Subject: Tracked robot chassis for schools

Hello,

We buy technology supplies for the public schools of our region. Next year we will tender for about 2,000 small tracked robot chassis a year: a base with two driven tracks, steered by running them at different speeds. Pupils build it, then add their own controller and battery. Among the bids that comply, the lowest price wins, so this has to be a cheap product, yet it must last several school years.

It must carry 3 kg and turn on the spot with that load: all lesson on smooth vinyl (friction about 0.5), and for short turns on rubbery mats (about 0.8). We want at least 0.1 m/s on the level fully loaded, and no more than 0.25 m/s empty, because it also runs on tables. It works indoors and on dry playgrounds, in dust and grit, and must clear cables and strips 15 mm high between its tracks.

Our storage trays allow 210 mm length, 160 mm width and 85 mm height. Without payload it may weigh 550 g. The supply is 6 V, with about 7 W in normal use, and our two-channel drivers give 1.5 A a channel. Boards and batteries differ from school to school, so the top must take many kinds without drilling.

Some schools will later fit their own 25 mm gearmotors with encoders. These are up to 60 mm long behind the mounting face, with a 7 mm boss and two M3 threads 17 mm apart. They too must go on without drilling. When a chassis is worn out, its wheels should go into our metal construction sets, which use 8 mm shafts and M4 screws on an 8 mm grid.

Schools do their own repairs, including a damaged track, with ordinary metric hand tools.

Kind regards,
Technology supplies, regional education authority

**Design reasoning**

**Turning 3 kg on the spot**

The hard case is the turn, not the straight run. I allow 450 g for the chassis, so the floor carries 3.45 × 9.81 = 33.8 N. A simple track without road wheels puts that load under the four end wheels. I place these 54 mm either side of the centreline and 55.75 mm fore and aft. In a spin each contact slides sideways and lengthwise at once, so each track must pull µ × 33.8/2 × 55.75/77.6, or 6.1 N at friction 0.5. Eight 24.8 mm links pass for each turn of the drive wheel, an effective radius of 31.6 mm. That makes 0.19 N m, and 0.23 with a fifth added for losses in the track. On the mats at 0.8 it is 0.37 N m. Straight and level, with drag taken as a fifth of the weight, each drive needs about 0.1 N m.

The cheap motor for this is a brushed 130-size can in the common TT gearbox. It stalls at 4.8 mN m and runs free at 9,900 rpm. At 90 to 1, with 58% of the torque getting through, it would stall at 0.25 N m and never turn on a mat. It would also run at 110 rpm, or 0.36 m/s, which is too fast for a table. I choose 220 to 1 with steel gears: 0.24 N m rated, 0.6 N m stalled, 45 rpm and 0.15 m/s. The vinyl spin then sits right at the rating, and the mat spin is short-time duty.

**One deck for two kinds of motor**

TT gearmotors lie lengthwise against the side walls and would fit side by side at one end. The schools' own motors lie across the chassis, and two of them need 120 mm where I have 78 mm between the walls. So the drives go at diagonally opposite corners, each facing an idler. From the mounting face to the end of the opposite idler's screw there is 68.6 mm, enough for a 60 mm motor. The two sides become one assembly turned half round.

A moulded tray would need a large tool, and separate side plates would need joints that must stay square. I use one piece of 1.5 mm 5052-H32 aluminium, laser-cut, with four flanges bent down. At 2,000 a year that needs no dedicated tooling. The top is 137 mm long and 75 mm wide between the bends. It has twelve slots 4 mm wide and six 4 mm holes for posts and straps. With 30 N in the middle of the 111.5 mm wheelbase, the bending moment is 836 N mm on a section of 27 mm³, or 31 MPa.

The flanges take the side loads. A wheel carries 8.5 N, and on a mat it drags with 6.8 N at the floor. At axle height that is 6.8 × 36.5 + 8.5 × 14.25 = 370 N mm. The holes in a drive flange leave 23.5 mm of its 39 there, which gives 42 MPa. Track pull at stall, up to 38 N at an idler, also twists that flange with 38 × 14.25 = 540 N mm, or about 26 MPa of shear. The alloy yields at nearly 200.

The tracks overlap the flanges by 2.5 mm across the chassis, so the deck has to fit inside the loop. Its corners lie at most 24.1 mm from an axle, with the idler fully in, and the links' inner faces at 28.2 mm.

**A track that finds its own teeth**

An endless moulded belt has fewer parts, but one tear scraps it and a school cannot mend it. I use 17 links a side, injection-moulded in Shore 95 A TPU and joined by 1.5 mm steel pins. At 68,000 links a year the mould is easy to justify. At stall a track pulls 0.6/0.0316 = 19 N. The weakest section, the tongue beside its pin hole, is (5.2 − 1.7) × 13.8 = 48 mm², so it sees 0.4 MPa.

The wheel is a slice of extruded 6063-T6 timing-pulley profile with 88 fine teeth. Eleven teeth lie under each link, so eight links close the circle exactly. Nine low ribs on each link enter the grooves with at least 0.4 mm of play, which absorbs small pitch errors and lets the teeth stay as extruded. Horns on both sides of the rim keep the track on. The extrusion also gives me the construction-set grid for nothing: each spoke has three open M4 ports at 8 mm spacing.

A turned aluminium hub joins the drive wheel to the motor shaft. Four M4 screws hold the wheel, and an M2 screw in the shaft's end holds the hub.

**An idler that can be tightened**

If the wheel ran on a bare screw, tightening the screw would pinch it, and the thread would wear the bore. Instead, a stainless spacer with a sleeve is clamped between flange and washer by an M4 screw and lock nut. A brass bush, pressed into the wheel, turns on the sleeve with 0.3 mm of end play.

When the pull comes round the idler, it sees two runs at 19 N, or 38 N. With its share of the weight that is 39 N, and 39/(6 × 10.2) = 0.6 MPa on the bush. At 45 rpm a ball bearing would earn nothing.

The loop has only about 0.2 mm of nominal slack, so the idler's hole is a slot with 1.4 mm of travel each way. That changes the path by 2.8 mm, or 0.16 mm a link. A sprung tensioner would add parts to do little more. The nut bears on about 13 mm² beside the slot. At 1 N m the clamp force is about 1/(0.2 × 0.004) = 1,250 N, so the pressure is just under 100 MPa.

**Wiring, assembly and repair**

Each motor has a 100 nF capacitor across its tags and two 150 mm leads, held under the deck by two clips. The plug is 3.14 mm thick and passes up through a 4 mm slot.

The gearmotors go in first, each with two M3 through screws, then the clips, hubs and end screws. The track is pinned round its two wheels on the bench, with a ram, so pupils must get it ready pinned. This running gear slides onto the hub's spigot and into the idler slot together. Four wheel screws and one nut finish a side, once the idler has been slid to set the slack. To change a link, a school slackens the nut and pushes out two pins.

**Against the brief**

*Size:* met. Length is 181.5 mm, or 184.3 of the 210 with both idlers fully out; width is 140 mm of 160 over the pins and height about 73 mm of 85. *Mass:* about 450 g of 550 by estimate, to be weighed. *Clearance:* met, 20 mm under the flanges for 15 mm strips.

*Speed:* met by calculation, 0.15 m/s empty (limit 0.25) and 45 × (1 − 0.1/0.6) = 37.5 rpm, or 0.12 m/s, loaded (at least 0.1). *Turning with 3 kg:* on vinyl, 0.23 against 0.24 N m rated is not yet shown to be enough: even with the payload in the middle there is almost no margin, and it rests on my guess at track losses. These must be measured and a full lesson tested; higher losses would call for a stronger motor. On mats the drive runs at 62% of stall, so the permitted length of turns is to be tested.

*Supply:* a motor draws about 0.2 A free and 1.2 A stalled, within the 1.5 A channel. The vinyl spin takes about 7 W, as asked; a mat spin briefly takes nearly 10.

*Boards and batteries:* the 4 mm slots and holes take M3 posts and straps; which boards' hole patterns they reach is still to be laid out. *Schools' own motors:* the mounting face (8 mm boss hole, M3 holes 17 mm apart) and length are met, but they need a hub for their own shaft. That stays open until the buyer gives the shaft's size and I draw the hub. *Wheels in construction sets:* met for the two drive wheels, by their 8 mm bore and M4 ports; the idler wheels need their bush pressed out first. *Repair:* takes hex keys, spanners and a pin punch; driving the tight track pins by hand is to be tested, and may call for wider fork holes. *Price:* not costed; I need quotes before the bid.

*Several school years in grit:* to be tested, and this is where I am least sure. The gearbox is unsealed, and its plain plastic bosses carry both weight and track pull. At stall the overhang puts about 39 N on a boss 5.4 mm across and 2 mm long. The last gear pushes with another 0.6/0.009 = 67 N, mostly on the same boss, so the pressure can reach about 9 MPa. It needs a metal bush and a shaft seal, neither in the model yet. The ribs are only 0.5 mm high, so a slack track may skip; the least tension that prevents it has to be worked out. I must also still find a supplier for the 220 to 1 steel gearing in this case.

design.py (build123d, millimetres) builds the pieces and their assembly, and ends with product, the parts list, where each made piece names the folder of its shop programs. Its other words: bodies: what moves as one, the first standing still; joins: how the copies of a body hold; joints: a tree, each at 0 in the pose drawn; loops: pins that close a linkage; couples: gears, screws, belts and cables; rolls: how it runs on the floor; cables: drawn only; order: each copy with the way it comes from, and how far; show: about six seconds of the product at work; along: threaded on before the wire is fixed; carries: the load of its use; yearly: how many are made in a year; spec: the ratings, loads, sizes and flows of such a product; drives: what moves each axis; tools: tool points with their payload; tolerances: datums, sizes and fits that matter, by piece. Part 1 of 2:

FILE: design.py
"""Small tracked robot chassis: a bent deck, two gearmotors at opposite corners, four pulley wheels, two rubber tracks."""
from math import acos, atan2, cos, degrees, prod, radians, sin, sqrt, tan

from build123d import *


# Layout. x runs across the chassis and y along it. The front is -y. The near side (-x) is driven at the rear, the far side at the front.
WHEELBASE = 111.5  # four and a half links, less a little slack
TRACK_X = 54  # middle of each track and its wheels

# Deck
SHEET = 1.5
BEND_R = 1.5
DECK_L = 137
FLANGE_X = 39  # inner face of the flanges
FLANGE_L, FLANGE_R = 39, 4
RELIEF_W = 1.5  # a relief at the root of each flange
DECK_RISE, FLANGE_DROP = 19.5, 16.5  # top of the deck above the axles, edge of the flanges below them
SLOT_W = 4
LONG_SLOT_L, LONG_SLOT_X, LONG_SLOT_Y = 31, 27.5, 40
CROSS_SLOTS = [(0, 33.5, 39.5), (1.7, 42.5, 28), (1.7, 51.5, 20), (1.7, 60.5, 12)]  # x, y at both ends, length
POST_D, POST_X, POST_YS = 4, 29, (-60.5, -19.5, 60.5)  # for standoffs
BOARD_D, BOARD_HOLES = 3, [(27.5, -7.5), (-19.5, -7.5), (9.5, 0), (-9.5, 0)]  # for the user's controller
M3_CLEAR, M4_CLEAR, M4_CLOSE = 3.4, 4.5, 4.2
IDLER_TRAVEL = 2.8  # the idler's hole is a short slot under its spacer and nut, to set the track's slack
BOSS_HOLE, ROUND_MOTOR_PITCH = 8, 17  # the face of a 25 mm gearmotor fits here too

# Wheel: an MXL timing pulley with four spokes of open screw ports
MXL_PITCH, MXL_PITCH_LINE = 2.032, 0.254
TEETH = 88
WHEEL_W, WHEEL_BORE = 9, 8
GROOVE_DEPTH, GROOVE_TOP, GROOVE_FLOOR = 0.65, 1.25, 0.8
RIM_R = 25.6
PORT_GRID, PORT_COUNT, PORT_MOUTH = 8, 3, 42  # mouth: degrees to each lip
SPOKE_W, NOTCH_R, WINDOW_R = 7.2, 0.9, 3
SPOKES = 4

# Track link, Shore 95 A
LINKS, LINK_TEETH = 17, 11  # in one track; wheel teeth under one link
PITCH, TRACK_W = 24.8, 31.5
KNUCKLE_R, SHOULDER = 2.6, 9.4
TONGUE_W, NOTCH_W = 13.8, 14.3
BAR_EDGE, BAR_H, TROUGH_EDGE, TROUGH_H, EDGE_R = 5.2, 3.7, 3.8, 1, 0.5
STUD_X, STUD_PITCH, STUD_R, STUD_H, STUDS = 7.3, 8.2, 2, 0.7, 4
LINK_HOLE_D, LINK_HOLE_PITCH = 4, 16
# Its ribs are at the wheel's pitch, with 0.4 of play in the grooves. They get lower toward the pins, where they swing into mesh at a slant
RIB_HEIGHTS = (0.2, 0.3, 0.4, 0.5, 0.5, 0.5, 0.4, 0.3, 0.2)
RIB_TIP, RIB_FLANK, RIB_W = 0.5, 19, 9.6
HORN_FOOT = (6.2, 7, 1.7, 6, 4.2)  # x, y, z of its middle, length, width
HORN_TIP = (5.2, 6.4, 8, 2.2, 1.8)
HORN_R = 0.7
PIN_D, PIN_L, PIN_POINT = 1.5, 32, 0.4
# The play of ribs and hinge lets each link find its own teeth, even if its pitch is 0.2 off the wheel's either way.
PIN_GRIP, PIN_FREE, PIN_LEAD_IN = 1.3, 1.7, 0.3  # the fork grips the pin, the tongue turns on it
PIN_SET_IN = 0.05  # the tongue's hole, so that a taut track is only a little longer than its pitch
PIN_KNURL_D, PIN_KNURL_L = 1.6, 5  # at the pin's outer end

# Gearmotor, TT size, bought. Its z is the output shaft, from the mounting face; its x points to the tail.
CASE_NOSE, CASE_END, CASE_H, CASE_T, CASE_R, CASE_WALL = 11.2, 26, 22.5, 18.8, 3.5, 1.2
CRADLE_END, CRADLE_D, CRADLE_T, CRADLE_CHAMFER, CASE_EDGE = 53.2, 22.2, 17.4, 1.8, 0.4
TAB_L, TAB_W, TAB_T, TAB_HOLE, TAB_HOLE_X = 5, 5, 2.6, 2.8, 13.7
MOUNT_X, MOUNT_PITCH, MOUNT_D, MOUNT_BOSS = 20.6, 17.5, 3.2, 5
PEG_D, PEG_H = 4, 1.8
COLLAR_D, COLLAR_H, BLIND_CAP_H = 7, 0.8, 0.15
DIMPLE_D, DIMPLE_DEPTH = 1.2, 0.4
TAIL_NOTCH_W, TAIL_NOTCH_DEPTH = 4, 2.5
VENT_X, VENT_L, VENT_W, VENT_PITCH = 41.5, 12, 1.7, 6.8
HOOK_X, HOOK_L, HOOK_W, HOOK_H = 31, 3, 5, 1.8
DOWEL_D, DOWEL_DEPTH, DOWEL_X, DOWEL_PITCH = 1.8, 3, -8.2, 16.6
SHAFT_D, SHAFT_FLATS, SHAFT_L, FLAT_L = 5.4, 3.7, 9, 6.5  # the TT shaft
SHAFT_TAP_L, SHAFT_CHAMFER = 6, 0.3
# Its steel gears, 220 to 1, slow enough to steer the payload: a pinion, a crown gear and three spur stages
MODULE, PINION_TEETH, CROWN_TEETH, BACKLASH = 0.4, 11, 37, 0.06
PIN_TEETH, SHAFT_TEETH = (10, 42), (13, 45)  # the small and the large gears on the gear pin, and round the output shaft
JOURNAL_D, GEAR_PIN_D, RUN_PLAY = 3, 2, 0.06
GEAR_W, OUTPUT_GEAR_W, GEAR_PLAY, NECK_D, GEAR_ROOM = 1.8, 2.8, 0.1, 4.1, 19.5
LOW_GEAR_Z, MID_GEAR_Z, TOP_GEAR_Z = -17, -6.5, -4.4  # undersides of the large gears
CROWN_FACE, CROWN_T, PINION_L = 1.2, 1.2, 3.5
PRESSURE_ANGLE, TOOTH_TIP, TOOTH_ROOT = radians(20), 0.9 * MODULE, 1.25 * MODULE
# Its 130-size motor
CAN_X, CAN_L, CAN_D, CAN_T, CAN_WALL = 27, 20.5, 20, 15, 0.5
NOSE_D, NOSE_L, CAP_L, TAIL_D, TAIL_L = 6, 1.6, 4.5, 10, 2
ROTOR_D, ROTOR_L, SPINDLE_D, COMMUTATOR_D, MAGNET_L, AIR_GAP = 13, 9, 2, 4, 12, 0.3
TAG_X, TAG_PITCH, TAG_W, TAG_T, TAG_L = 50, 8, 2, 0.4, 3

# Wiring: a capacitor across each motor's tags, and two leads 150 long to a plug
# As sold, the leads lie in a loop under the deck, through two clips. Taken out of the second clip, the plug passes up
# through the cross slot beyond the first, and has 90 of lead above the deck to reach the user's driver.
DISC_D, DISC_T, DISC_OFF, LEG_D = 5, 2.4, 8, 0.5
LEAD_D, LEAD_DROP = 1.2, 3.5  # drop: below the deck
CLIP_XS, CLIP_Y, LOOP_Y = (16, 5), 17, 48  # the leads' way out and their way back; the clips; where the loop turns
CLIP_PAD, CLIP_PAD_T, CLIP_L, CLIP_W, CLIP_H, CLIP_MOUTH = 10, 1, 4, 6, 5, 0.8
PLUG_OFF = 6  # from the middle of the second clip
PLUG_PITCH, PLUG_W, PLUG_T, PLUG_L, PLUG_KEY, PLUG_KEY_L = 2.54, 5.05, 2.54, 15.2, 0.6, 5  # Molex SL, two ways: 3.14 thick over its keys

# Hub
HUB_D, HUB_L, HUB_CHAMFER, THREAD_CHAMFER = 22, 7, 0.4, 0.3
SPIGOT_D, SPIGOT_L = 7.95, 6.5
SOCKET_PLAY, SOCKET_RELIEF, SOCKET_CHAMFER, M2_CLEAR = 0.06, 0.8, 0.3, 2.4  # relief: the radius that clears the shaft's corners

# Idler. Its screw clamps washer, spacer and flange into one stub axle; the bush turns on the spacer's sleeve, which is longer than it.
BUSH_D, BUSH_BORE, BUSH_CHAMFER = 8.04, 6, 0.3  # pressed into the wheel
BUSH_FLANGE_D, BUSH_FLANGE_T, BUSH_PROUD = 10, 1, 0.2  # proud: of the wheel's outer face
SPACER_D, SPACER_CHAMFER, SLEEVE_D, SLEEVE_CHAMFER = 12, 0.5, 5.94, 0.15
END_PLAY = 0.15  # on each side of the bush

# Fasteners
M2, M3, M4 = 2, 3, 4
THREAD_PITCH = {M2: 0.4, M3: 0.5, M4: 0.7}
SCREWS = {M2: (3.8, 1.5), M3: (5.5, 2.5), M4: (7, 3)}  # head, key
LOCK_NUTS = {M3: (5.5, 2.4, 4), M4: (7, 3.2, 5)}  # across flats, hexagon, overall height
WASHER_BORE, WASHER_D, WASHER_T = 4.3, 9, 0.8
WHEEL_SCREW_L, IDLER_SCREW_L, MOTOR_SCREW_L, SHAFT_SCREW_L = 16, 30, 25, 12

NEAR, FAR = -1, 1
TRACK_LEAD = {NEAR: 22, FAR: 7}
SPOKE_POSE = {NEAR: (62, 46), FAR: (49, 19)}

# Worked out
AXLE_Y = WHEELBASE / 2
TOOTH_ANGLE = 360 / TEETH
WRAP = LINK_TEETH * TOOTH_ANGLE
WHEEL_R = MXL_PITCH / radians(TOOTH_ANGLE) - MXL_PITCH_LINE
PIN_R = PITCH / 2 / sin(radians(WRAP / 2))  # hinge pins round a wheel
CHORD_R = PIN_R * cos(radians(WRAP / 2))
STUD_Z = -(BAR_H - (BAR_H - KNUCKLE_R) * (STUD_X - BAR_EDGE) / (PITCH / 2 - BAR_EDGE) + STUD_H)
AXLE_Z = PIN_R - STUD_Z
DECK_Z = AXLE_Z + DECK_RISE
BEND_X = FLANGE_X - BEND_R  # where the bends begin
WAIST_L = DECK_L - 2 * FLANGE_L  # between the flanges
FLANGE_OUT = FLANGE_X + SHEET
WHEEL_IN = TRACK_X - WHEEL_W / 2
PIN_HOLES = [(-PITCH / 2, PIN_GRIP, TRACK_W), (PITCH / 2 - PIN_SET_IN, PIN_FREE, TONGUE_W)]  # x, diameter, width over its mouths
HUB_X = WHEEL_IN - HUB_L
SOCKET_L = FLANGE_X + SHAFT_L - HUB_X
SOCKET_R, SOCKET_FLAT = (SHAFT_D + SOCKET_PLAY) / 2, (SHAFT_FLATS + SOCKET_PLAY) / 2
RELIEF_AT = (sqrt(SOCKET_R**2 - SOCKET_FLAT**2), SOCKET_FLAT - SOCKET_RELIEF)
BUSH_X, BUSH_L = WHEEL_IN - BUSH_FLANGE_T, BUSH_FLANGE_T + WHEEL_W + BUSH_PROUD
SPACER_L, SLEEVE_L = BUSH_X - END_PLAY - FLANGE_OUT, BUSH_L + 2 * END_PLAY
WASHER_X = FLANGE_OUT + SPACER_L + SLEEVE_L
GEAR_X = MODULE * (PIN_TEETH[0] + SHAFT_TEETH[1]) / 2
STAGES = (-SHAFT_TEETH[1] / PIN_TEETH[0], -PIN_TEETH[1] / SHAFT_TEETH[0], -SHAFT_TEETH[1] / PIN_TEETH[0], CROWN_TEETH / PINION_TEETH)  # from the output back
MOTOR_Z = -CASE_T / 2
CROWN_R = MODULE * CROWN_TEETH / 2
CROWN_Z = MOTOR_Z - MODULE * PINION_TEETH / 2  # its pitch plane
GEAR_FLOOR = CASE_WALL - CASE_T
UP = (Align.CENTER, Align.CENTER, Align.MIN)
DOWN = (Align.CENTER, Align.CENTER, Align.MAX)


def polar(radius, angle, centre=(0, 0)):
    return Vector(centre) + Vector(radius * cos(radians(angle)), radius * sin(radians(angle)))


def bearing(a, b):
    """Direction from a to b, in degrees."""
    return degrees(atan2(b.Y - a.Y, b.X - a.X))


def knee(a, reach_a, b, reach_b):
    """The point at these distances from a and b, on the right of the line from a to b."""
    span = (b - a).length
    return polar(reach_a, bearing(a, b) - degrees(acos((reach_a**2 + span**2 - reach_b**2) / (2 * reach_a * span))), a)


def deck_openings():
    """Slots (x, y, length, angle) and holes (x, y, diameter) in the top of the deck."""
    slots = [(x, end * y, length, 0) for end in (-1, 1) for x, y, length in CROSS_SLOTS]
    slots += [(side * LONG_SLOT_X, end * LONG_SLOT_Y, LONG_SLOT_L, 90) for side in (-1, 1) for end in (-1, 1)]
    holes = [(side * POST_X, y, POST_D) for side in (-1, 1) for y in POST_YS] + [(x, y, BOARD_D) for x, y in BOARD_HOLES]
    return slots, holes


def flange_holes():
    """Holes (y, height above the axles, diameter) in the two flanges of the far side; the near side is this turned half round."""
    holes = [(-AXLE_Y, 0, BOSS_HOLE), (MOUNT_X - AXLE_Y, 0, BOARD_D)]
    holes += [(-AXLE_Y, up * ROUND_MOTOR_PITCH / 2, M3_CLEAR) for up in (-1, 1)]
    for end in (-1, 1):
        holes += [(end * (AXLE_Y - GEAR_X), 0, M4_CLEAR)]
        holes += [(end * (AXLE_Y - MOUNT_X), up * MOUNT_PITCH / 2, M3_CLEAR) for up in (-1, 1)]
    return holes


def make_deck():
    """Its origin is the middle of the underside."""
    axle = SHEET - DECK_RISE
    slots, holes = deck_openings()
    with BuildPart() as deck:
        with BuildSketch():
            Rectangle(2 * BEND_X, DECK_L)
            Rectangle(2 * FLANGE_X, WAIST_L - 2 * RELIEF_W)
            with GridLocations(2 * BEND_X, WAIST_L - RELIEF_W, 2, 2):
                Circle(RELIEF_W / 2, mode=Mode.SUBTRACT)
            for x, y, length, angle in slots:
                with Locations((x, y)):
                    SlotOverall(length, SLOT_W, rotation=angle, mode=Mode.SUBTRACT)
            for x, y, d in holes:
                with Locations((x, y)):
                    Circle(d / 2, mode=Mode.SUBTRACT)
        extrude(amount=SHEET)
        for side in (NEAR, FAR):
            wall = Plane((side * FLANGE_X, 0, 0), x_dir=(0, side, 0), z_dir=(side, 0, 0))
            with BuildSketch(wall) as flanges:
                with Locations((0, -BEND_R)), GridLocations(DECK_L - FLANGE_L, 0, 2, 1):
                    Rectangle(FLANGE_L, FLANGE_DROP - axle - BEND_R, align=(Align.CENTER, Align.MAX))
                fillet(flanges.vertices().group_by(Axis.Y)[0], FLANGE_R)
                for y, z, d in flange_holes():
                    with Locations((y, axle + z)):
                        Circle(d / 2, mode=Mode.SUBTRACT)
                with Locations((AXLE_Y, axle)):
                    SlotCenterToCenter(IDLER_TRAVEL, M4_CLOSE, mode=Mode.SUBTRACT)
            extrude(amount=SHEET)
            roots = deck.faces().filter_by(Plane.XY).filter_by(lambda f: abs(f.center().Z + BEND_R) < 0.01 and side * f.center().X > 0)
            revolve(roots, Axis((side * BEND_X, 0, -BEND_R), (0, -side, 0)), 90)
    return deck.part


def wheel_window():
    """The opening between the ports of the spoke along x and the back of the spoke along y."""
    port_r, ring_r = M4_CLEAR / 2, SPOKE_W / 2
    lip_r, lip_at = (ring_r - port_r) / 2, (ring_r + port_r) / 2
    inner, outer = 90 + PORT_MOUTH, 90 - PORT_MOUTH
    notch = degrees(acos(PORT_GRID / 2 / (ring_r + NOTCH_R)))
    ports = [Vector(PORT_GRID * (k + 1), 0) for k in range(PORT_COUNT)]
    lip = polar(lip_at, inner, ports[0])
    hub = Vector(ring_r + WINDOW_R, lip.Y + sqrt((WINDOW_R + lip_r) ** 2 - (ring_r + WINDOW_R - lip.X) ** 2))
    corner = Vector(hub.X, sqrt((RIM_R - WINDOW_R) ** 2 - hub.X**2))
    on_lip, on_rim = polar(lip_r, bearing(lip, hub), lip), corner.normalized() * RIM_R
    run_out = knee(ports[-1], port_r, Vector(), RIM_R)
    with BuildSketch() as window:
        with BuildLine():
            RadiusArc((ring_r, hub.Y), on_lip, -WINDOW_R)
            RadiusArc(on_lip, polar(port_r, inner, ports[0]), lip_r)
            for port, beyond in zip(ports, ports[1:]):
                ThreePointArc(polar(port_r, inner, port), polar(port_r, -90, port), polar(port_r, outer, port))
                ThreePointArc(polar(port_r, outer, port), polar(lip_r, outer + 90, polar(lip_at, outer, port)), polar(ring_r, outer, port))
                RadiusArc(polar(ring_r, outer, port), polar(ring_r, notch, port), ring_r)
                RadiusArc(polar(ring_r, notch, port), polar(ring_r, 180 - notch, beyond), -NOTCH_R)
                RadiusArc(polar(ring_r, 180 - notch, beyond), polar(ring_r, inner, beyond), ring_r)
                ThreePointArc(polar(ring_r, inner, beyond), polar(lip_r, inner - 90, polar(lip_at, inner, beyond)), polar(port_r, inner, beyond))
            ThreePointArc(polar(port_r, inner, ports[-1]), polar(port_r, -90, ports[-1]), run_out)
            RadiusArc(run_out, on_rim, -RIM_R)
            RadiusArc(on_rim, (ring_r, corner.Y), -WINDOW_R)
            Line((ring_r, corner.Y), (ring_r, hub.Y))
        make_face()
    return window.sketch


def wheel_section(bore):
    with BuildSketch() as section:
        Circle(WHEEL_R)
        with PolarLocations(WHEEL_R - GROOVE_DEPTH, TEETH):
            Polygon((0, GROOVE_FLOOR / 2), (0, -GROOVE_FLOOR / 2), (GROOVE_DEPTH, -GROOVE_TOP / 2), (GROOVE_DEPTH, GROOVE_TOP / 2), align=None, mode=Mode.SUBTRACT)
        with PolarLocations(0, SPOKES):
            add(wheel_window(), mode=Mode.SUBTRACT)
        Circle(bore / 2, mode=Mode.SUBTRACT)
    return section.sketch


def make_wheel():
    with BuildPart() as wheel:
        extrude(wheel_section(WHEEL_BORE), amount=WHEEL_W / 2, both=True)
        chamfer(wheel.edges().filter_by(GeomType.CIRCLE).filter_by(lambda e: abs(e.radius - WHEEL_BORE / 2) < 0.01), BUSH_CHAMFER)
    return wheel.part


def link_body():
    """A link before its pin holes. x runs from the fork to the tongue, and z from the pins toward the wheel."""
    pin = Vector(PITCH / 2, 0)
    bar, trough = Vector(BAR_EDGE, -BAR_H), Vector(TROUGH_EDGE, -TROUGH_H)
    heel = Vector(SHOULDER, CHORD_R - sqrt(WHEEL_R**2 - SHOULDER**2))
    below = polar(KNUCKLE_R, bearing(pin, bar) + degrees(acos(KNUCKLE_R / (bar - pin).length)), pin)
    above = polar(KNUCKLE_R, bearing(pin, heel) - degrees(acos(KNUCKLE_R / (heel - pin).length)), pin)
    with BuildPart() as link:
        with BuildSketch(Plane.XZ):
            with BuildLine():
                FilletPolyline((0, -TROUGH_H), trough, bar, below, radius=EDGE_R)
                ThreePointArc(below, pin + Vector(KNUCKLE_R, 0), above)
                Line(above, heel)
                RadiusArc(heel, (0, CHORD_R - WHEEL_R), WHEEL_R)
                mirror(about=Plane.YZ)
            make_face()
        extrude(amount=TRACK_W / 2, both=True)
        # fork and tongue
        with BuildSketch():
            with Locations((-SHOULDER, 0)):
                Rectangle(PITCH / 2, NOTCH_W, align=(Align.MAX, Align.CENTER))
            with Locations((SHOULDER, 0)), GridLocations(0, TONGUE_W + TRACK_W / 2, 1, 2):
                Rectangle(PITCH / 2, TRACK_W / 2, align=(Align.MIN, Align.CENTER))
        extrude(amount=PITCH / 2, both=True, mode=Mode.SUBTRACT)
        # teeth
        with BuildSketch(Plane.XZ):
            for k, height in enumerate(RIB_HEIGHTS, -(len(RIB_HEIGHTS) // 2)):
                foot = RIB_TIP / 2 + 2 * height * tan(radians(RIB_FLANK))
                with Locations((0, CHORD_R)), PolarLocations(WHEEL_R, 1, k * TOOTH_ANGLE - 90):
                    Polygon((-height, RIB_TIP / 2), (-height, -RIB_TIP / 2), (height, -foot), (height, foot), align=None)
        extrude(amount=RIB_W / 2, both=True)
        # guide horns
        for end in (-1, 1):
            for side in (-1, 1):
                for x, y, z, length, width in (HORN_FOOT, HORN_TIP):
                    with BuildSketch(Plane.XY.offset(z)), Locations((end * x, side * y)):
                        Rectangle(length, width)
                loft(ruled=True)
        fillet(link.edges().group_by(Axis.Z)[-1], HORN_R)
        # tread studs and dirt holes
        with Locations((0, 0, STUD_Z + STUD_R)), GridLocations(2 * STUD_X, STUD_PITCH, 2, STUDS):
            Sphere(STUD_R, rotation=(0, -90, 0))
        with GridLocations(0, LINK_HOLE_PITCH, 1, 2):
            Cylinder(LINK_HOLE_D / 2, PITCH, mode=Mode.SUBTRACT)
    return link.part


def make_track_link():
    with BuildPart() as link:
        add(link_body())
        for x, d, width in PIN_HOLES:
            with Locations(*[Plane((x, side * width / 2, 0), z_dir=(0, side, 0)) for side in (-1, 1)]):
                CounterSinkHole(d / 2, d / 2 + PIN_LEAD_IN, width / 2, 90)
    return link.part


def make_track_pin():
    with BuildPart() as pin:
        Cylinder(PIN_D / 2, PIN_L, align=UP)
        chamfer(pin.edges().filter_by(GeomType.CIRCLE), PIN_POINT)
        with Locations((0, 0, PIN_L - PIN_D)):
            Cylinder(PIN_KNURL_D / 2, PIN_KNURL_L, align=DOWN)
    return pin.part


def two_flats(d, flats):
    with BuildSketch() as section:
        Circle(d / 2)
        Rectangle(d + 1, flats, mode=Mode.INTERSECT)
    return section.sketch


def make_hub():
    """The socket takes a TT gearmotor's shaft; the spigot centres the wheel."""
    with BuildPart() as hub:
        Cylinder(HUB_D / 2, HUB_L, align=UP)
        chamfer(hub.edges().filter_by(GeomType.CIRCLE), HUB_CHAMFER)
        Cylinder(SPIGOT_D / 2, HUB_L + SPIGOT_L, align=UP)
        chamfer(hub.edges().sort_by(Axis.Z)[-1], HUB_CHAMFER)
        with BuildSketch():
            add(two_flats(2 * SOCKET_R, 2 * SOCKET_FLAT))
            with GridLocations(2 * RELIEF_AT[0], 2 * RELIEF_AT[1], 2, 2):
                Circle(SOCKET_RELIEF)
        extrude(amount=SOCKET_L, mode=Mode.SUBTRACT)
        chamfer(hub.faces().sort_by(Axis.Z)[0].inner_wires()[0].edges(), SOCKET_CHAMFER)
        Cylinder(M2_CLEAR / 2, HUB_L + SPIGOT_L, align=UP, mode=Mode.SUBTRACT)
        with Locations((0, 0, HUB_L)), PolarLocations(PORT_GRID, SPOKES):
            CounterSinkHole(M4 / 2, M4 / 2 + THREAD_CHAMFER, HUB_L, 90)  # tapped
    return hub.part


def make_idler_bush():
    """Its flange stops it in the wheel, and runs against the spacer's shoulder."""
    with BuildPart() as bush:
        Cylinder(BUSH_D / 2, BUSH_L, align=UP)
        Cylinder(BUSH_FLANGE_D / 2, BUSH_FLANGE_T, align=UP)
        Cylinder(BUSH_BORE / 2, BUSH_L, align=UP, mode=Mode.SUBTRACT)
        ends = bush.edges().filter_by(GeomType.CIRCLE).group_by(Axis.Z)
        chamfer([*ends[0], ends[-1].sort_by(SortBy.RADIUS)[-1]], BUSH_CHAMFER)
    return bush.part


def make_idler_spacer():
    """The washer seats on the end of its sleeve, so the screw and nut can be tightened without touching the bush."""
    with BuildPart() as spacer:
        Cylinder(SPACER_D / 2, SPACER_L, align=UP)
        chamfer(spacer.edges().filter_by(GeomType.CIRCLE), SPACER_CHAMFER)
        Cylinder(SLEEVE_D / 2, SPACER_L + SLEEVE_L, align=UP)
        chamfer(spacer.edges().sort_by(Axis.Z)[-1], SLEEVE_CHAMFER)
        Cylinder(M4_CLOSE / 2, SPACER_L + SLEEVE_L, align=UP, mode=Mode.SUBTRACT)
        chamfer(spacer.edges(Select.LAST).sort_by(Axis.Z)[0], SPACER_CHAMFER)
    return spacer.part


def make_washer():
    with BuildPart() as washer:
        Cylinder(WASHER_D / 2, WASHER_T, align=UP)
        Cylinder(WASHER_BORE / 2, WASHER_T, align=UP, mode=Mode.SUBTRACT)
    return washer.part


def make_screw(d, length):
    head, key = SCREWS[d]
    with BuildPart() as screw:
        Cylinder(head / 2, d, align=UP)
        chamfer(screw.edges().sort_by(Axis.Z)[-1], d / 10)
        Cylinder(d / 2, length, align=DOWN)
        chamfer(screw.edges().sort_by(Axis.Z)[0], 0.12 * d)
        with BuildSketch(Plane.XY.offset(d)):
            RegularPolygon(key / 2, 6, major_radius=False)
        extrude(amount=-0.55 * d, mode=Mode.SUBTRACT)
    return screw.part


def make_lock_nut(d):
    flats, hexagon, height = LOCK_NUTS[d]
    with BuildPart() as nut:
        with BuildSketch(Plane.XZ):
            Polygon((d / 2, 0), (flats / 2, 0), (0.6 * flats, d / 8), (0.6 * flats, hexagon - d / 8), (flats / 2, hexagon),
                    (0.47 * flats, hexagon), (0.47 * flats, height - d / 8), (0.4 * flats, height), (d / 2, height), align=None)
        revolve(axis=Axis.Z)
        with BuildSketch():
            RegularPolygon(flats / 2, 6, major_radius=False)
        extrude(amount=height, mode=Mode.INTERSECT)
    return nut.part


# The gearmotor is bought as one unit. These are its parts, without brushes, windings and the screws that close its case
def along_motor(x):
    """A plane across the motor's axis, with its x along the height of the case."""
    return Plane((x, 0, MOTOR_Z), x_dir=(0, 1, 0), z_dir=(1, 0, 0))


def gear_case():
    with BuildPart() as case:
        with BuildSketch() as outline:
            with Locations((-CASE_NOSE, 0)):
                Rectangle(CASE_NOSE + CASE_END, CASE_H, align=(Align.MIN, Align.CENTER))
            fillet(outline.vertices().group_by(Axis.X)[0], CASE_R)
        extrude(amount=-CASE_T)
        fillet(case.faces().filter_by(Plane.XY).edges(), CASE_EDGE)
        with BuildSketch(along_motor(CASE_END)):
            add(two_flats(CRADLE_D, CRADLE_T))
        extrude(amount=CRADLE_END - CASE_END)
        chamfer(case.faces().sort_by(Axis.X)[-1].edges(), CRADLE_CHAMFER)
        # nose tab, strap hooks, locating peg, shaft collar and the cap over the shaft's blind end
        with Locations((-CASE_NOSE, 0, MOTOR_Z)):
            Box(TAB_L, TAB_W, TAB_T, align=(Align.MAX, Align.CENTER, Align.CENTER))
        with Locations((-TAB_HOLE_X, 0, MOTOR_Z)):
            Cylinder(TAB_HOLE / 2, TAB_T, mode=Mode.SUBTRACT)
        with Locations((HOOK_X, 0, MOTOR_Z)):
            Box(HOOK_L, HOOK_W, CRADLE_T + 2 * HOOK_H)
        with Locations((GEAR_X, 0)):
            Cylinder(PEG_D / 2, PEG_H, align=UP)
        Cylinder(COLLAR_D / 2, COLLAR_H, align=UP)
        with Locations((0, 0, -CASE_T)):
            Cylinder(COLLAR_D / 2, BLIND_CAP_H, align=DOWN)
        # room for the gears and the motor
        with BuildSketch(Plane.XY.offset(-CASE_WALL)):
            with Locations((GEAR_X / 2, 0)):
                SlotCenterToCenter(GEAR_X, GEAR_ROOM)
            with Locations((MOUNT_X, 0)):
                Rectangle(2 * (CASE_END - CASE_WALL - MOUNT_X), MOUNT_PITCH - MOUNT_BOSS)
        extrude(amount=GEAR_FLOOR + CASE_WALL, mode=Mode.SUBTRACT)
        with BuildSketch(along_motor(CAN_X)):
            add(two_flats(CAN_D, CAN_T))
        extrude(amount=CAN_L + CAP_L, mode=Mode.SUBTRACT)
        with Locations(along_motor(MOUNT_X)):
            Cylinder(NOSE_D / 2, CAN_X - MOUNT_X, align=UP, mode=Mode.SUBTRACT)
        with Locations(along_motor(CAN_X)):
            Cylinder(TAIL_D / 2 + 0.3, CRADLE_END, align=UP, mode=Mode.SUBTRACT)
        # seats of the output shaft and the gear pin
        with Locations((0, 0, -CASE_WALL)):
            Cylinder((SHAFT_D + RUN_PLAY) / 2, CASE_WALL + COLLAR_H, align=UP, mode=Mode.SUBTRACT)
        with Locations((0, 0, GEAR_FLOOR), (GEAR_X, 0, GEAR_FLOOR)):
            Cylinder(COLLAR_D / 2, LOW_GEAR_Z - GEAR_PLAY - GEAR_FLOOR, align=UP)
        with Locations((0, 0, GEAR_FLOOR - CASE_WALL / 2)):
            Cylinder((JOURNAL_D + RUN_PLAY) / 2, CASE_T / 2, align=UP, mode=Mode.SUBTRACT)
        with Locations((GEAR_X, 0, MOTOR_Z)):
            Cylinder(GEAR_PIN_D / 2, CASE_T - CASE_WALL, mode=Mode.SUBTRACT)
        # mounting holes, dowel holes, the gate's dimple, vents, the tail's notches and the window for the solder tags
        with Locations((MOUNT_X, 0)), GridLocations(0, MOUNT_PITCH, 1, 2):
            Cylinder(MOUNT_D / 2, CASE_T, align=DOWN, mode=Mode.SUBTRACT)
        with Locations((DOWEL_X, 0, -CASE_T)), GridLocations(0, DOWEL_PITCH, 1, 2):
            Cylinder(DOWEL_D / 2, DOWEL_DEPTH, align=UP, mode=Mode.SUBTRACT)
        with Locations((MOUNT_X, 0, -CASE_T)):
            Cylinder(DIMPLE_D / 2, DIMPLE_DEPTH, align=UP, mode=Mode.SUBTRACT)
        with BuildSketch(), Locations((VENT_X, 0)), GridLocations(0, VENT_PITCH, 1, 2):
            SlotOverall(VENT_L, VENT_W)
        extrude(amount=MOTOR_Z, mode=Mode.SUBTRACT)
        with Locations((CRADLE_END, 0, MOTOR_Z)), GridLocations(0, CRADLE_D, 1, 2):
            Box(2 * TAIL_NOTCH_DEPTH, 2 * TAIL_NOTCH_DEPTH, TAIL_NOTCH_W, mode=Mode.SUBTRACT)
        with Locations((TAG_X, 0, MOTOR_Z)):
            Box(2 * TAG_W, TAG_PITCH + TAG_W, CASE_T, align=DOWN, mode=Mode.SUBTRACT)
    return case.part


def make_case_half(keep):
    with BuildPart() as half:
        add(gear_case())
        split(bisect_by=Plane.XY.offset(MOTOR_Z + TAB_T / 2), keep=keep)
    return half.part


def spur(teeth, turn=0):
    """Involute teeth; one points along x, before the turn."""
    pitch_r = MODULE * teeth / 2
    base_r, root_r, tip_r = pitch_r * cos(PRESSURE_ANGLE), pitch_r - TOOTH_ROOT, pitch_r + TOOTH_TIP

    def half(r):
        roll = acos(min(base_r / r, 1))
        return 90 / teeth + degrees(tan(PRESSURE_ANGLE) - PRESSURE_ANGLE - tan(roll) + roll - BACKLASH / 2 / pitch_r)

    foot_r = max(base_r, root_r + 0.1)
    flank = (foot_r, (foot_r + tip_r) / 2, tip_r)
    with BuildSketch() as gear:
        with BuildLine():
            for k in range(teeth):
                at = turn + k * 360 / teeth
                rise, fall = ([polar(r, at + way * half(r)) for r in flank] for way in (-1, 1))
                ThreePointArc(*rise)
                Line(rise[-1], fall[-1])
                ThreePointArc(*fall)
                Polyline(fall[0], polar(root_r, at + half(foot_r)), polar(root_r, at + 360 / teeth - half(foot_r)), polar(foot_r, at + 360 / teeth - half(foot_r)))
        make_face()
    return gear.sketch


def pin_spur(teeth):
    """On the gear pin, a gap faces the output shaft."""
    return spur(teeth, 180 + 180 / teeth)


def make_output_shaft():
    with BuildPart() as shaft:
        with BuildSketch(Plane.XY.offset(TOP_GEAR_Z)):
            add(spur(SHAFT_TEETH[1]))
        extrude(amount=OUTPUT_GEAR_W)
        with Locations((0, 0, TOP_GEAR_Z)):
            Cylinder(COLLAR_D / 2, -CASE_WALL - GEAR_PLAY - TOP_GEAR_Z, align=UP)
            Cylinder(SHAFT_D / 2, SHAFT_L - FLAT_L - TOP_GEAR_Z, align=UP)
            Cylinder(JOURNAL_D / 2, TOP_GEAR_Z - GEAR_FLOOR + CASE_WALL / 2 - GEAR_PLAY, align=DOWN)
        extrude(two_flats(SHAFT_D, SHAFT_FLATS), amount=SHAFT_L)
        chamfer(shaft.faces().sort_by(Axis.Z)[-1].edges(), SHAFT_CHAMFER)
        with Locations((0, 0, SHAFT_L)):
            Cylinder(M2 / 2, SHAFT_TAP_L, align=DOWN, mode=Mode.SUBTRACT)
    return shaft.part


def make_third_gear():
    """On the gear pin; its pinion drives the output gear."""
    with BuildPart() as gear:
        with BuildSketch(Plane.XY.offset(MID_GEAR_Z)):
            add(pin_spur(PIN_TEETH[1]))
        extrude(amount=GEAR_W)
        with BuildSketch(Plane.XY.offset(MID_GEAR_Z + GEAR_W)):
            add(pin_spur(PIN_TEETH[0]))
        extrude(amount=-CASE_WALL - GEAR_PLAY - MID_GEAR_Z - GEAR_W)
        Cylinder((GEAR_PIN_D + RUN_PLAY) / 2, CASE_T, align=DOWN, mode=Mode.SUBTRACT)
    return gear.part


def make_second_gear():
    """Runs loose on the output shaft."""
    with BuildPart() as gear:
        with BuildSketch(Plane.XY.offset(LOW_GEAR_Z)):
            add(spur(SHAFT_TEETH[1]))
        extrude(amount=GEAR_W)
        with Locations((0, 0, LOW_GEAR_Z)):
            Cylinder(NECK_D / 2, TOP_GEAR_Z - GEAR_PLAY - LOW_GEAR_Z, align=UP)
        with BuildSketch(Plane.XY.offset(TOP_GEAR_Z - GEAR_PLAY)):
            add(spur(SHAFT_TEETH[0]))
        extrude(amount=-GEAR_W - 0.6)
        Cylinder((JOURNAL_D + RUN_PLAY) / 2, CASE_T, align=DOWN, mode=Mode.SUBTRACT)
    return gear.part


def make_crown_gear():
    """On the gear pin; the motor's pinion runs on its face."""
    root, top = CROWN_Z - TOOTH_ROOT, CROWN_Z + TOOTH_TIP
    thick = radians(180 / CROWN_TEETH) * CROWN_R - 3 * BACKLASH
    foot, tip = thick / 2 + TOOTH_ROOT * tan(PRESSURE_ANGLE), thick / 2 - TOOTH_TIP * tan(PRESSURE_ANGLE)
    with BuildPart() as gear:
        with BuildSketch(Plane.XY.offset(LOW_GEAR_Z)):
            add(pin_spur(PIN_TEETH[0]))
        extrude(amount=root - CROWN_T - LOW_GEAR_Z)
        with Locations((0, 0, root)):
            Cylinder(CROWN_R + CROWN_FACE / 2 + 0.1, CROWN_T, align=DOWN)
            Cylinder(NECK_D / 2, MID_GEAR_Z - GEAR_PLAY - root, align=UP)
        with BuildSketch(*[Plane(place * Plane.YZ.location) for place in PolarLocations(CROWN_R - CROWN_FACE / 2, CROWN_TEETH)]):
            Polygon((-foot, root), (foot, root), (tip, top), (-tip, top), align=None)
        extrude(amount=CROWN_FACE)
        Cylinder((GEAR_PIN_D + RUN_PLAY) / 2, CASE_T, align=DOWN, mode=Mode.SUBTRACT)
    return gear.part


def make_gear_pin():
    with BuildPart() as pin:
        Cylinder(GEAR_PIN_D / 2, CASE_T - CASE_WALL)
    return pin.part


def make_motor_can():
    """With its two magnets. z runs from the front face to the tail."""
    with BuildPart() as can:
        extrude(two_flats(CAN_D, CAN_T), amount=CAN_L)
        Cylinder(NOSE_D / 2, NOSE_L, align=DOWN)
        with BuildSketch(Plane.XY.offset(CAN_WALL)):
            add(two_flats(CAN_D - 2 * CAN_WALL, CAN_T - 2 * CAN_WALL))
        extrude(amount=CAN_L, mode=Mode.SUBTRACT)
        with BuildSketch(Plane.XY.offset((CAN_L - MAGNET_L) / 2)):
            add(two_flats(CAN_D - 2 * CAN_WALL, ROTOR_D - 2))
            Circle(ROTOR_D / 2 + AIR_GAP, mode=Mode.SUBTRACT)
        extrude(amount=MAGNET_L)
        Cylinder((SPINDLE_D + RUN_PLAY) / 2, CAN_L, mode=Mode.SUBTRACT)
    return can.part


def make_motor_cap():
    with BuildPart() as cap:
        extrude(two_flats(CAN_D, CAN_T), amount=CAP_L)
        Cylinder(TAIL_D / 2, CAP_L + TAIL_L, align=UP)
        Cylinder(TAIL_D / 2 - 1, CAP_L - 1, align=UP, mode=Mode.SUBTRACT)
        Cylinder((SPINDLE_D + RUN_PLAY) / 2, CAP_L + TAIL_L, align=UP, mode=Mode.SUBTRACT)
    return cap.part


def make_motor_rotor():
    """Three wound poles, the commutator and the pinion on one spindle, in the can's coordinates."""
    tip = GEAR_X + CROWN_R - CROWN_FACE / 2 - CAN_X
    with BuildPart() as rotor:
        with Locations((0, 0, tip)):
            Cylinder(SPINDLE_D / 2, CAN_L + CAP_L + TAIL_L - tip, align=UP)
        with BuildSketch(Plane.XY.offset(tip)):
            add(spur(PINION_TEETH, 90))
        extrude(amount=PINION_L)
        with BuildSketch(Plane.XY.offset((CAN_L - ROTOR_L) / 2)):
            Circle(ROTOR_D / 2)
            with PolarLocations(ROTOR_D / 2, 3):
                Rectangle(ROTOR_D / 2, 1.5, mode=Mode.SUBTRACT)
        extrude(amount=ROTOR_L)
        with Locations((0, 0, CAN_L / 2)):
            Cylinder(ROTOR_D / 2 - 2, ROTOR_L + 4)
        with Locations((0, 0, CAN_WALL + GEAR_PLAY)):
            Cylinder(COMMUTATOR_D / 2, CAN_L + CAP_L - 1 - CAN_WALL - 2 * GEAR_PLAY, align=UP)
    return rotor.part


def make_motor_tag():
    with BuildPart() as tag:
        Box(TAG_W, TAG_T, TAG_L, align=DOWN)
    return tag.part


def make_capacitor():
    """A ceramic disc. Its origin is between the motor's tags, and its legs lie against their inner faces."""
    reach = (TAG_PITCH - TAG_T - LEG_D) / 2
    with BuildPart() as capacitor:
        with Locations((-DISC_OFF, 0)):
            Cylinder(DISC_D / 2, DISC_T)
        fillet(capacitor.edges().filter_by(GeomType.CIRCLE), DISC_T / 3)
        for way in (-1, 1):
            with BuildLine() as leg:
                FilletPolyline((TAG_W / 2, way * reach), (-TAG_W, way * reach), (-DISC_OFF, way * LEG_D), radius=2 * LEG_D)
            with BuildSketch(Plane((TAG_W / 2, way * reach), z_dir=(-1, 0, 0))):
                Circle(LEG_D / 2)
            sweep(path=leg.line)
    return capacitor.part


def make_lead_clip():
    """Its pad sticks to the deck at z = 0; each lead snaps into a groove along y."""
    with BuildPart() as clip:
        Box(CLIP_PAD, CLIP_PAD, CLIP_PAD_T, align=DOWN)
        fillet(clip.edges().filter_by(Axis.Z), CLIP_PAD_T)
        Box(CLIP_W, CLIP_L, CLIP_H, align=DOWN)
        with BuildSketch(Plane.XZ), Locations((0, -LEAD_DROP)), GridLocations(PLUG_PITCH, 0, 2, 1):
            Circle(LEAD_D / 2)
            Rectangle(CLIP_MOUTH, CLIP_H, align=(Align.CENTER, Align.MAX))
        extrude(amount=CLIP_L, both=True, mode=Mode.SUBTRACT)
    return clip.part


def make_motor_plug():
    """The leads enter at z = 0; two ribs key it in a Molex SL header, and it fits plain 2.54 mm pins too."""
    with BuildPart() as plug:
        Box(PLUG_T, PLUG_W, PLUG_L, align=DOWN)
        with Locations((PLUG_T / 2, 0, -PLUG_L)), GridLocations(0, PLUG_W - PLUG_KEY, 1, 2):
            Box(2 * PLUG_KEY, PLUG_KEY, PLUG_KEY_L, align=UP)
        with Locations((0, 0, -PLUG_L)), GridLocations(0, PLUG_PITCH, 1, 2):
            Box(1, 1, PLUG_L / 2, align=UP, mode=Mode.SUBTRACT)
    return plug.part


def turned(side):
    """The near side is the far side turned half round."""
    return Rot(0, 0, 0 if side == FAR else 180)


def track_pins(side, run=0):
    """(y, height above the axles) of a track's pins, as if on the far side, once it has run forward by so many degrees of its drive wheel:
    down round the drive wheel, along the floor, up round the idler and back over the top."""
    first, second = Vector(-AXLE_Y, 0), Vector(AXLE_Y, 0)
    turn = side * run - TRACK_LEAD[side]
    passed = round(turn / WRAP)
    pins = [polar(PIN_R, 90 + turn + (k - passed) * WRAP, first) for k in range(5)]
    floor = pins[-1].X + sqrt(PITCH**2 - (PIN_R + pins[-1].Y) ** 2)
    pins += [Vector(floor + k * PITCH, -PIN_R) for k in range(4)]
    seat = bearing(second, knee(pins[-1], PITCH, second, PIN_R))
    pins += [polar(PIN_R, seat + k * WRAP, second) for k in range(4)]
    upper = LINKS - len(pins)
    crest = knee(pins[-1], PITCH, pins[0], upper * PITCH)
    pins += [crest + (pins[0] - crest) * (k / upper) for k in range(upper)]
    return pins[passed:] + pins[:passed]


def link_places(side):
    """Each link has its fork on the pin of its own number, and its tongue on the next."""
    pins = track_pins(side)
    places = []
    for fork, tongue in zip(pins, pins[1:] + pins[:1]):
        middle, way = (fork + tongue) / 2, tongue - fork
        places.append(turned(side) * Plane((TRACK_X, middle.X, AXLE_Z + middle.Y), x_dir=(0, way.X, way.Y), z_dir=(0, -way.Y, way.X)).location)
    return places


def pin_places(side):
    return [turned(side) * Plane((TRACK_X - PIN_L / 2, p.X, AXLE_Z + p.Y), z_dir=(1, 0, 0)).location for p in track_pins(side)]


def axle(side, end, out=0):
    """On the axle at that end of y, so far out from the middle: z points outward and y up."""
    return Plane((side * out, end * AXLE_Y, AXLE_Z), x_dir=(0, side, 0), z_dir=(side, 0, 0)).location


def spoke_angle(side, end):
    pin = track_pins(side)[10 if end == side else 2]
    groove = bearing(Vector(side * end * AXLE_Y, 0), pin) + TOOTH_ANGLE / 2
    return groove + TOOTH_ANGLE * round((SPOKE_POSE[side][end == side] - groove) / TOOTH_ANGLE)


def drive(side, out):
    return axle(side, -side, out) * Rot(0, 0, spoke_angle(side, -side))


def idler(side, out):
    return axle(side, side, out) * Rot(0, 0, spoke_angle(side, side))


def gearmotor(side):
    return axle(side, -side, FLANGE_X)


def geared(side, stages):
    return Rot(0, 0, prod(STAGES[:stages]) * spoke_angle(side, -side))


def gear(side, x, stages):
    return gearmotor(side) * Pos(x, 0, 0) * geared(side, stages)


def motor(side, x=CAN_X):
    return gearmotor(side) * along_motor(x).location


def clip_places(side):
    return [turned(side) * Pos(x, end * CLIP_Y, DECK_Z - SHEET) for x, end in zip(CLIP_XS, (1, -1))]


def on_loop(side, x, y, heading):
    """On the leads' way under the deck: -z points toward the plug's mouth, and x down."""
    return turned(side) * Plane((x, y, DECK_Z - SHEET - LEAD_DROP), x_dir=(0, 0, -1), z_dir=-polar(1, heading)).location


def plug_place(side):
    return on_loop(side, CLIP_XS[1], -CLIP_Y - PLUG_OFF, -90)

SIDES = (NEAR, FAR)
FLIP = Rot(180, 0, 0)

if __name__ == "__main__":
    deck, wheel, link, pin = make_deck(), make_wheel(), make_track_link(), make_track_pin()
    hub, bush, spacer, washer = make_hub(), make_idler_bush(), make_idler_spacer(), make_washer()
    wheel_screw, idler_screw = make_screw(M4, WHEEL_SCREW_L), make_screw(M4, IDLER_SCREW_L)
    motor_screw, shaft_screw = make_screw(M3, MOTOR_SCREW_L), make_screw(M2, SHAFT_SCREW_L)
    motor_nut, idler_nut = make_lock_nut(M3), make_lock_nut(M4)
    case, cover, gear_pin = make_case_half(Keep.TOP), make_case_half(Keep.BOTTOM), make_gear_pin()
    shaft, third, second, crown = make_output_shaft(), make_third_gear(), make_second_gear(), make_crown_gear()
    can, cap, rotor, tag = make_motor_can(), make_motor_cap(), make_motor_rotor(), make_motor_tag()
    capacitor, clip, plug = make_capacitor(), make_lead_clip(), make_motor_plug()
    mounts = [gearmotor(s) * Pos(MOUNT_X, up * MOUNT_PITCH / 2) for s in SIDES for up in (-1, 1)]
    assembly = Compound(children=[
        Pos(0, 0, DECK_Z - SHEET) * deck,  # Deck-1
        *[gearmotor(s) * case for s in SIDES],  # Gearmotor case
        *[gearmotor(s) * cover for s in SIDES],  # Gearmotor cover
        *[gearmotor(s) * Pos(GEAR_X, 0, MOTOR_Z) * gear_pin for s in SIDES],  # Gear pin
        *[gear(s, 0, 0) * shaft for s in SIDES],  # Output shaft
        *[gear(s, GEAR_X, 1) * third for s in SIDES],  # Third gear
        *[gear(s, 0, 2) * second for s in SIDES],  # Second gear
        *[gear(s, GEAR_X, 3) * crown for s in SIDES],  # Crown gear
        *[motor(s) * geared(s, 4) * rotor for s in SIDES],  # Motor rotor
        *[motor(s) * can for s in SIDES],  # Motor can
        *[motor(s, CAN_X + CAN_L) * cap for s in SIDES],  # Motor end cap
        *[gearmotor(s) * Pos(TAG_X, up * TAG_PITCH / 2, MOTOR_Z - CAN_T / 2) * tag for s in SIDES for up in (-1, 1)],  # Motor terminal
        *[gearmotor(s) * Pos(TAG_X, 0, MOTOR_Z - (CRADLE_T + DISC_T) / 2) * capacitor for s in SIDES],  # Suppression capacitor
        *[place * clip for s in SIDES for place in clip_places(s)],  # Lead clip
        *[plug_place(s) * plug for s in SIDES],  # Motor plug
        *[place * Pos(0, 0, SHEET) * motor_screw for place in mounts],  # Motor screw
        *[place * Pos(0, 0, -CASE_T) * FLIP * motor_nut for place in mounts],  # Motor nut
        *[drive(s, HUB_X) * hub for s in SIDES],  # Hub
        *[drive(s, WHEEL_IN + SPIGOT_L) * shaft_screw for s in SIDES],  # Shaft screw, thread lock
        drive(NEAR, TRACK_X) * FLIP * wheel,  # Wheel-1
        drive(FAR, TRACK_X) * wheel,  # Wheel-2
        idler(NEAR, TRACK_X) * wheel,  # Wheel-3
        idler(FAR, TRACK_X) * FLIP * wheel,  # Wheel-4
        *[drive(s, WHEEL_IN + WHEEL_W) * place * wheel_screw for s in SIDES for place in PolarLocations(PORT_GRID, SPOKES)],  # Wheel screw, thread lock
        *[idler(s, BUSH_X) * bush for s in SIDES],  # Idler bush
        *[axle(s, s, FLANGE_OUT) * spacer for s in SIDES],  # Idler spacer
        *[axle(s, s, WASHER_X) * washer for s in SIDES],  # Idler washer
        *[axle(s, s, WASHER_X + WASHER_T) * idler_screw for s in SIDES],  # Idler screw
        *[axle(s, s, FLANGE_X) * FLIP * idler_nut for s in SIDES],  # Idler nut
        *[place * link for s in SIDES for place in link_places(s)],  # Track link
        *[place * pin for s in SIDES for place in pin_places(s)],  # Track pin
    ])

NAME = {NEAR: "near", FAR: "far"}
NUMBER = {NEAR: 1, FAR: 2}
ACROSS, ALONG = [1, 0, 0], [0, 1, 0]
FOLD_IN, FOLD_BACK = 74, 85  # how far a free hinge of the track folds
LEAD_LINK = {NEAR: 3, FAR: 0}  # the link that has just seated on the drive wheel, going forward
IDLER_LINK = {NEAR: 12, FAR: 9}  # and the one on the idler
SLACK_HINGES = (8, 13)
SHAFT_SCREW, WHEEL_SCREW = "Shaft screw, thread lock", "Wheel screw, thread lock"
UNIT = ["Gearmotor case", "Gearmotor cover", "Gear pin", "Output shaft", "Third gear", "Second gear", "Crown gear", "Motor rotor", "Motor can", "Motor end cap"]


def one(piece, side):
    return f"{piece}-{NUMBER[side]}"


def copies(piece, side, count):
    return [f"{piece}-{(NUMBER[side] - 1) * count + k + 1}" for k in range(count)]


def idler_wheel(side):
    return f"Wheel-{NUMBER[side] + 2}"


def link_name(side, k):
    return f"{NAME[side]} link {k % LINKS + 1}"


def side_bodies(side):
    name = NAME[side]
    bodies = {
        f"{name} drive wheel": [*(one(piece, side) for piece in ("Output shaft", "Hub", SHAFT_SCREW, "Wheel")), *copies(WHEEL_SCREW, side, SPOKES)],
        f"{name} idler": [idler_wheel(side), one("Idler bush", side)],
        **{f"{name} {piece.lower()}": [one(piece, side)] for piece in ("Third gear", "Second gear", "Crown gear", "Motor rotor")},
    }
    pairs = zip(copies("Track link", side, LINKS), copies("Track pin", side, LINKS))
    return bodies | {link_name(side, k): list(pair) for k, pair in enumerate(pairs)}


def side_joins(side):
    joins = [[one("Idler bush", side), idler_wheel(side), "press"], *([clip, "Deck-1", "glue"] for clip in copies("Lead clip", side, 2))]
    joins += [[one("Suppression capacitor", side), tag, "solder"] for tag in copies("Motor terminal", side, 2)]
    return joins + [[pin, link, "press"] for pin, link in zip(copies("Track pin", side, LINKS), copies("Track link", side, LINKS))]


def headings(side, run=0):
    pins = track_pins(side, run)
    return [side * bearing(fork, tongue) for fork, tongue in zip(pins, pins[1:] + pins[:1])]


def signed(angle):
    return round((angle + 180) % 360 - 180, 3)


def folds(side, run=0):
    """The angle at each pin, from the link whose tongue it carries to the link whose fork grips it."""
    heads = headings(side, run)
    return [signed(heads[k] - heads[k - 1]) for k in range(LINKS)]


def side_joints(side):
    name, lead = NAME[side], LEAD_LINK[side]

    def hinge(joint, body, place, axis=ACROSS):
        return {"name": f"{name} {joint}", "type": "hinge", "on": "frame", "moves": body, "at": list(place.position), "axis": axis}

    joints = [
        hinge("drive", f"{name} drive wheel", gearmotor(side)),
        hinge("idler", f"{name} idler", idler(side, TRACK_X)),
        hinge("third gear", f"{name} third gear", gear(side, GEAR_X, 0)),
        hinge("second gear", f"{name} second gear", gear(side, 0, 0)),
        hinge("crown gear", f"{name} crown gear", gear(side, GEAR_X, 0)),
        hinge("motor rotor", f"{name} motor rotor", motor(side), ALONG),
        # The track runs without end. Its lead link turns about the drive's axle while its ribs are in the wheel's teeth, and draws the others round.
        hinge("track", link_name(side, lead), drive(side, TRACK_X)) | {"range": sorted(side * (TRACK_LEAD[side] + (end - lead) * WRAP) for end in (-0.5, 3.5))},
    ]
    fold = folds(side)
    for k in ((lead + step) % LINKS for step in range(1, LINKS)):
        joints.append({"name": f"{name} hinge {k + 1}", "type": "hinge", "on": link_name(side, k - 1), "moves": link_name(side, k), "at": pin_at(side, k),
                       "axis": ACROSS, "range": sorted(side * end - fold[k] for end in (-FOLD_BACK, FOLD_IN)), "limp": True})
    return joints


def pin_at(side, k):
    pin = track_pins(side)[k]
    return [side * TRACK_X, side * pin.X, AXLE_Z + pin.Y]


def side_couples(side):
    """From the motor through its gears to the drive wheel, from its teeth to the track, and from the track to the idler."""
    name, links = NAME[side], copies("Track link", side, LINKS)
    train = ["Output shaft", "Third gear", "Second gear", "Crown gear", "Motor rotor"]
    joints = [f"{name} {piece.lower()}" for piece in ["drive", *train[1:]]]
    return [
        *({"follows": joints[k + 1], "drive": joints[k], "ratio": ratio, "between": [one(train[k + 1], side), one(train[k], side)]} for k, ratio in enumerate(STAGES)),
        {"follows": f"{name} track", "drive": f"{name} drive", "ratio": 1, "between": [links[LEAD_LINK[side]], one("Wheel", side)]},
        {"follows": f"{name} idler", "drive": f"{name} track", "ratio": 1, "between": [idler_wheel(side), links[IDLER_LINK[side]]]},
    ]


def track_order(side):
    """On the bench: a nest holds the two wheels, lines up the links' holes and backs each fork. The ram stops on the link's side and leaves its pin centred."""
    links, pins, places = copies("Track link", side, LINKS), copies("Track pin", side, LINKS), link_places(side)
    steps = []
    for k in range(LINKS):
        steps.append({"put": [links[k]], "from": [round(-v, 4) for v in Plane(places[k]).z_dir], "travel": 15})
        steps.append({"put": [pins[k]], "from": [side, 0, 0], "travel": PIN_L + 3})
    return [steps[0], *steps[2:], steps[1]]


def side_order(side):
    """Last, the idler is slid to set the track's slack, and its nut is tightened to 1 N m."""
    outside, inside, below = [side, 0, 0], [-side, 0, 0], [0, 0, -1]
    wired, running = f"{NAME[side]} wired gearmotor", f"{NAME[side]} running gear"
    return [
        {"group": wired, "steps": [
            {"put": [one(piece, side) for piece in UNIT] + copies("Motor terminal", side, 2)},
            {"put": [one("Suppression capacitor", side)], "from": inside, "travel": 5}]},
        {"put": ["@" + wired], "from": inside, "travel": 15},
        {"put": copies("Motor screw", side, 2), "from": outside, "travel": 30},
        {"put": copies("Motor nut", side, 2), "from": inside, "travel": 10},
        {"put": copies("Lead clip", side, 2), "from": below, "travel": 35},
        {"put": [one("Motor plug", side)], "from": below, "travel": 35},
        {"put": [one("Hub", side)], "from": outside, "travel": 10},
        {"put": [one(SHAFT_SCREW, side)], "from": outside, "travel": 15},
        {"group": running, "steps": [
            {"put": [one("Wheel", side), idler_wheel(side)]},
            {"put": [one("Idler bush", side)], "from": inside, "travel": 12},
            *track_order(side),
            {"put": [one("Idler spacer", side)], "from": inside, "travel": 25},
            {"put": [one("Idler washer", side)], "from": outside, "travel": 15},
            {"put": [one("Idler screw", side)], "from": outside, "travel": 42}]},
        {"put": ["@" + running], "from": outside, "travel": 35},
        {"put": copies(WHEEL_SCREW, side, SPOKES), "from": outside, "travel": 30},
        {"put": [one("Idler nut", side)], "from": inside, "travel": 12},
    ]


def driven(run):
    """The chassis and its tracks once the wheels have turned so far, in degrees."""
    move = {"roll": radians(run) * WHEEL_R}
    for side in SIDES:
        for k, (now, drawn) in enumerate(zip(folds(side, run), folds(side))):
            if k != LEAD_LINK[side] and k not in SLACK_HINGES:
                move[f"{NAME[side]} hinge {k + 1}"] = now - drawn
    return move


def show():
    quarters = [*range(1, 13), *range(11, -2, -1), 0]
    return [{"move": driven(k * WRAP / 4), "seconds": 0.2, "steady": True} for k in quarters]


def leads(side):
    """From the motor's two solder tags out through the first clip, round the loop and back through the second clip to the plug."""
    out, back = CLIP_XS
    loop = [on_loop(side, out, y, 90) for y in (CLIP_Y - CLIP_L / 2, CLIP_Y + CLIP_L / 2, LOOP_Y)]
    loop += [on_loop(side, (out + back) / 2, LOOP_Y + (out - back) / 2, 180)]
    loop += [on_loop(side, back, y, -90) for y in (LOOP_Y, CLIP_L / 2 - CLIP_Y, -CLIP_L / 2 - CLIP_Y)] + [plug_place(side)]
    for way, colour in ((-1, "black plastic"), (1, "red plastic")):
        tag = gearmotor(side) * Pos(TAG_X, way * TAG_PITCH / 2, MOTOR_Z - CAN_T / 2 - TAG_L)
        held = [place * Pos(0, way * PLUG_PITCH / 2, 0) for place in loop]
        yield {"d": LEAD_D, "finish": colour, "through": [["frame", list(place.position), list(-Plane(place).z_dir)] for place in (tag, *held)]}


GEARMOTOR = "TT gearmotor 6 V 45 rpm, 220:1 metal gearbox, brushed 130 motor"
RATED_TORQUE, STALL_TORQUE = 0.24, 0.6
BLUE = "#3f8fc8 plastic"

product = {
    "name": "Small tracked robot chassis",
    "yearly": 2000,
    "pieces": {
        "Deck": {"folder": "deck", "material": "aluminium 5052-H32", "finish": "aluminium"},
        "Wheel": {"folder": "wheel", "material": "aluminium 6063-T6", "finish": "aluminium"},
        "Hub": {"folder": "hub", "material": "aluminium 6061-T6", "finish": "aluminium"},
        "Idler bush": {"folder": "idler_bush", "material": "brass C360", "finish": "brass"},
        "Idler spacer": {"folder": "idler_spacer", "material": "stainless steel 303", "finish": "stainless steel"},
        "Track link": {"folder": "track_link", "material": "TPU", "finish": "black rubber"},
        "Track pin": {"bought": "hinge pin 1.5 x 32, knurled at one end", "material": "stainless steel 304", "finish": "stainless steel", "grams": 0.45},
        WHEEL_SCREW: {"bought": "ISO4762 M4x16", "finish": "stainless steel"},
        "Idler screw": {"bought": "ISO4762 M4x30", "finish": "stainless steel"},
        "Idler washer": {"bought": "ISO7089 M4", "material": "brass", "finish": "brass"},
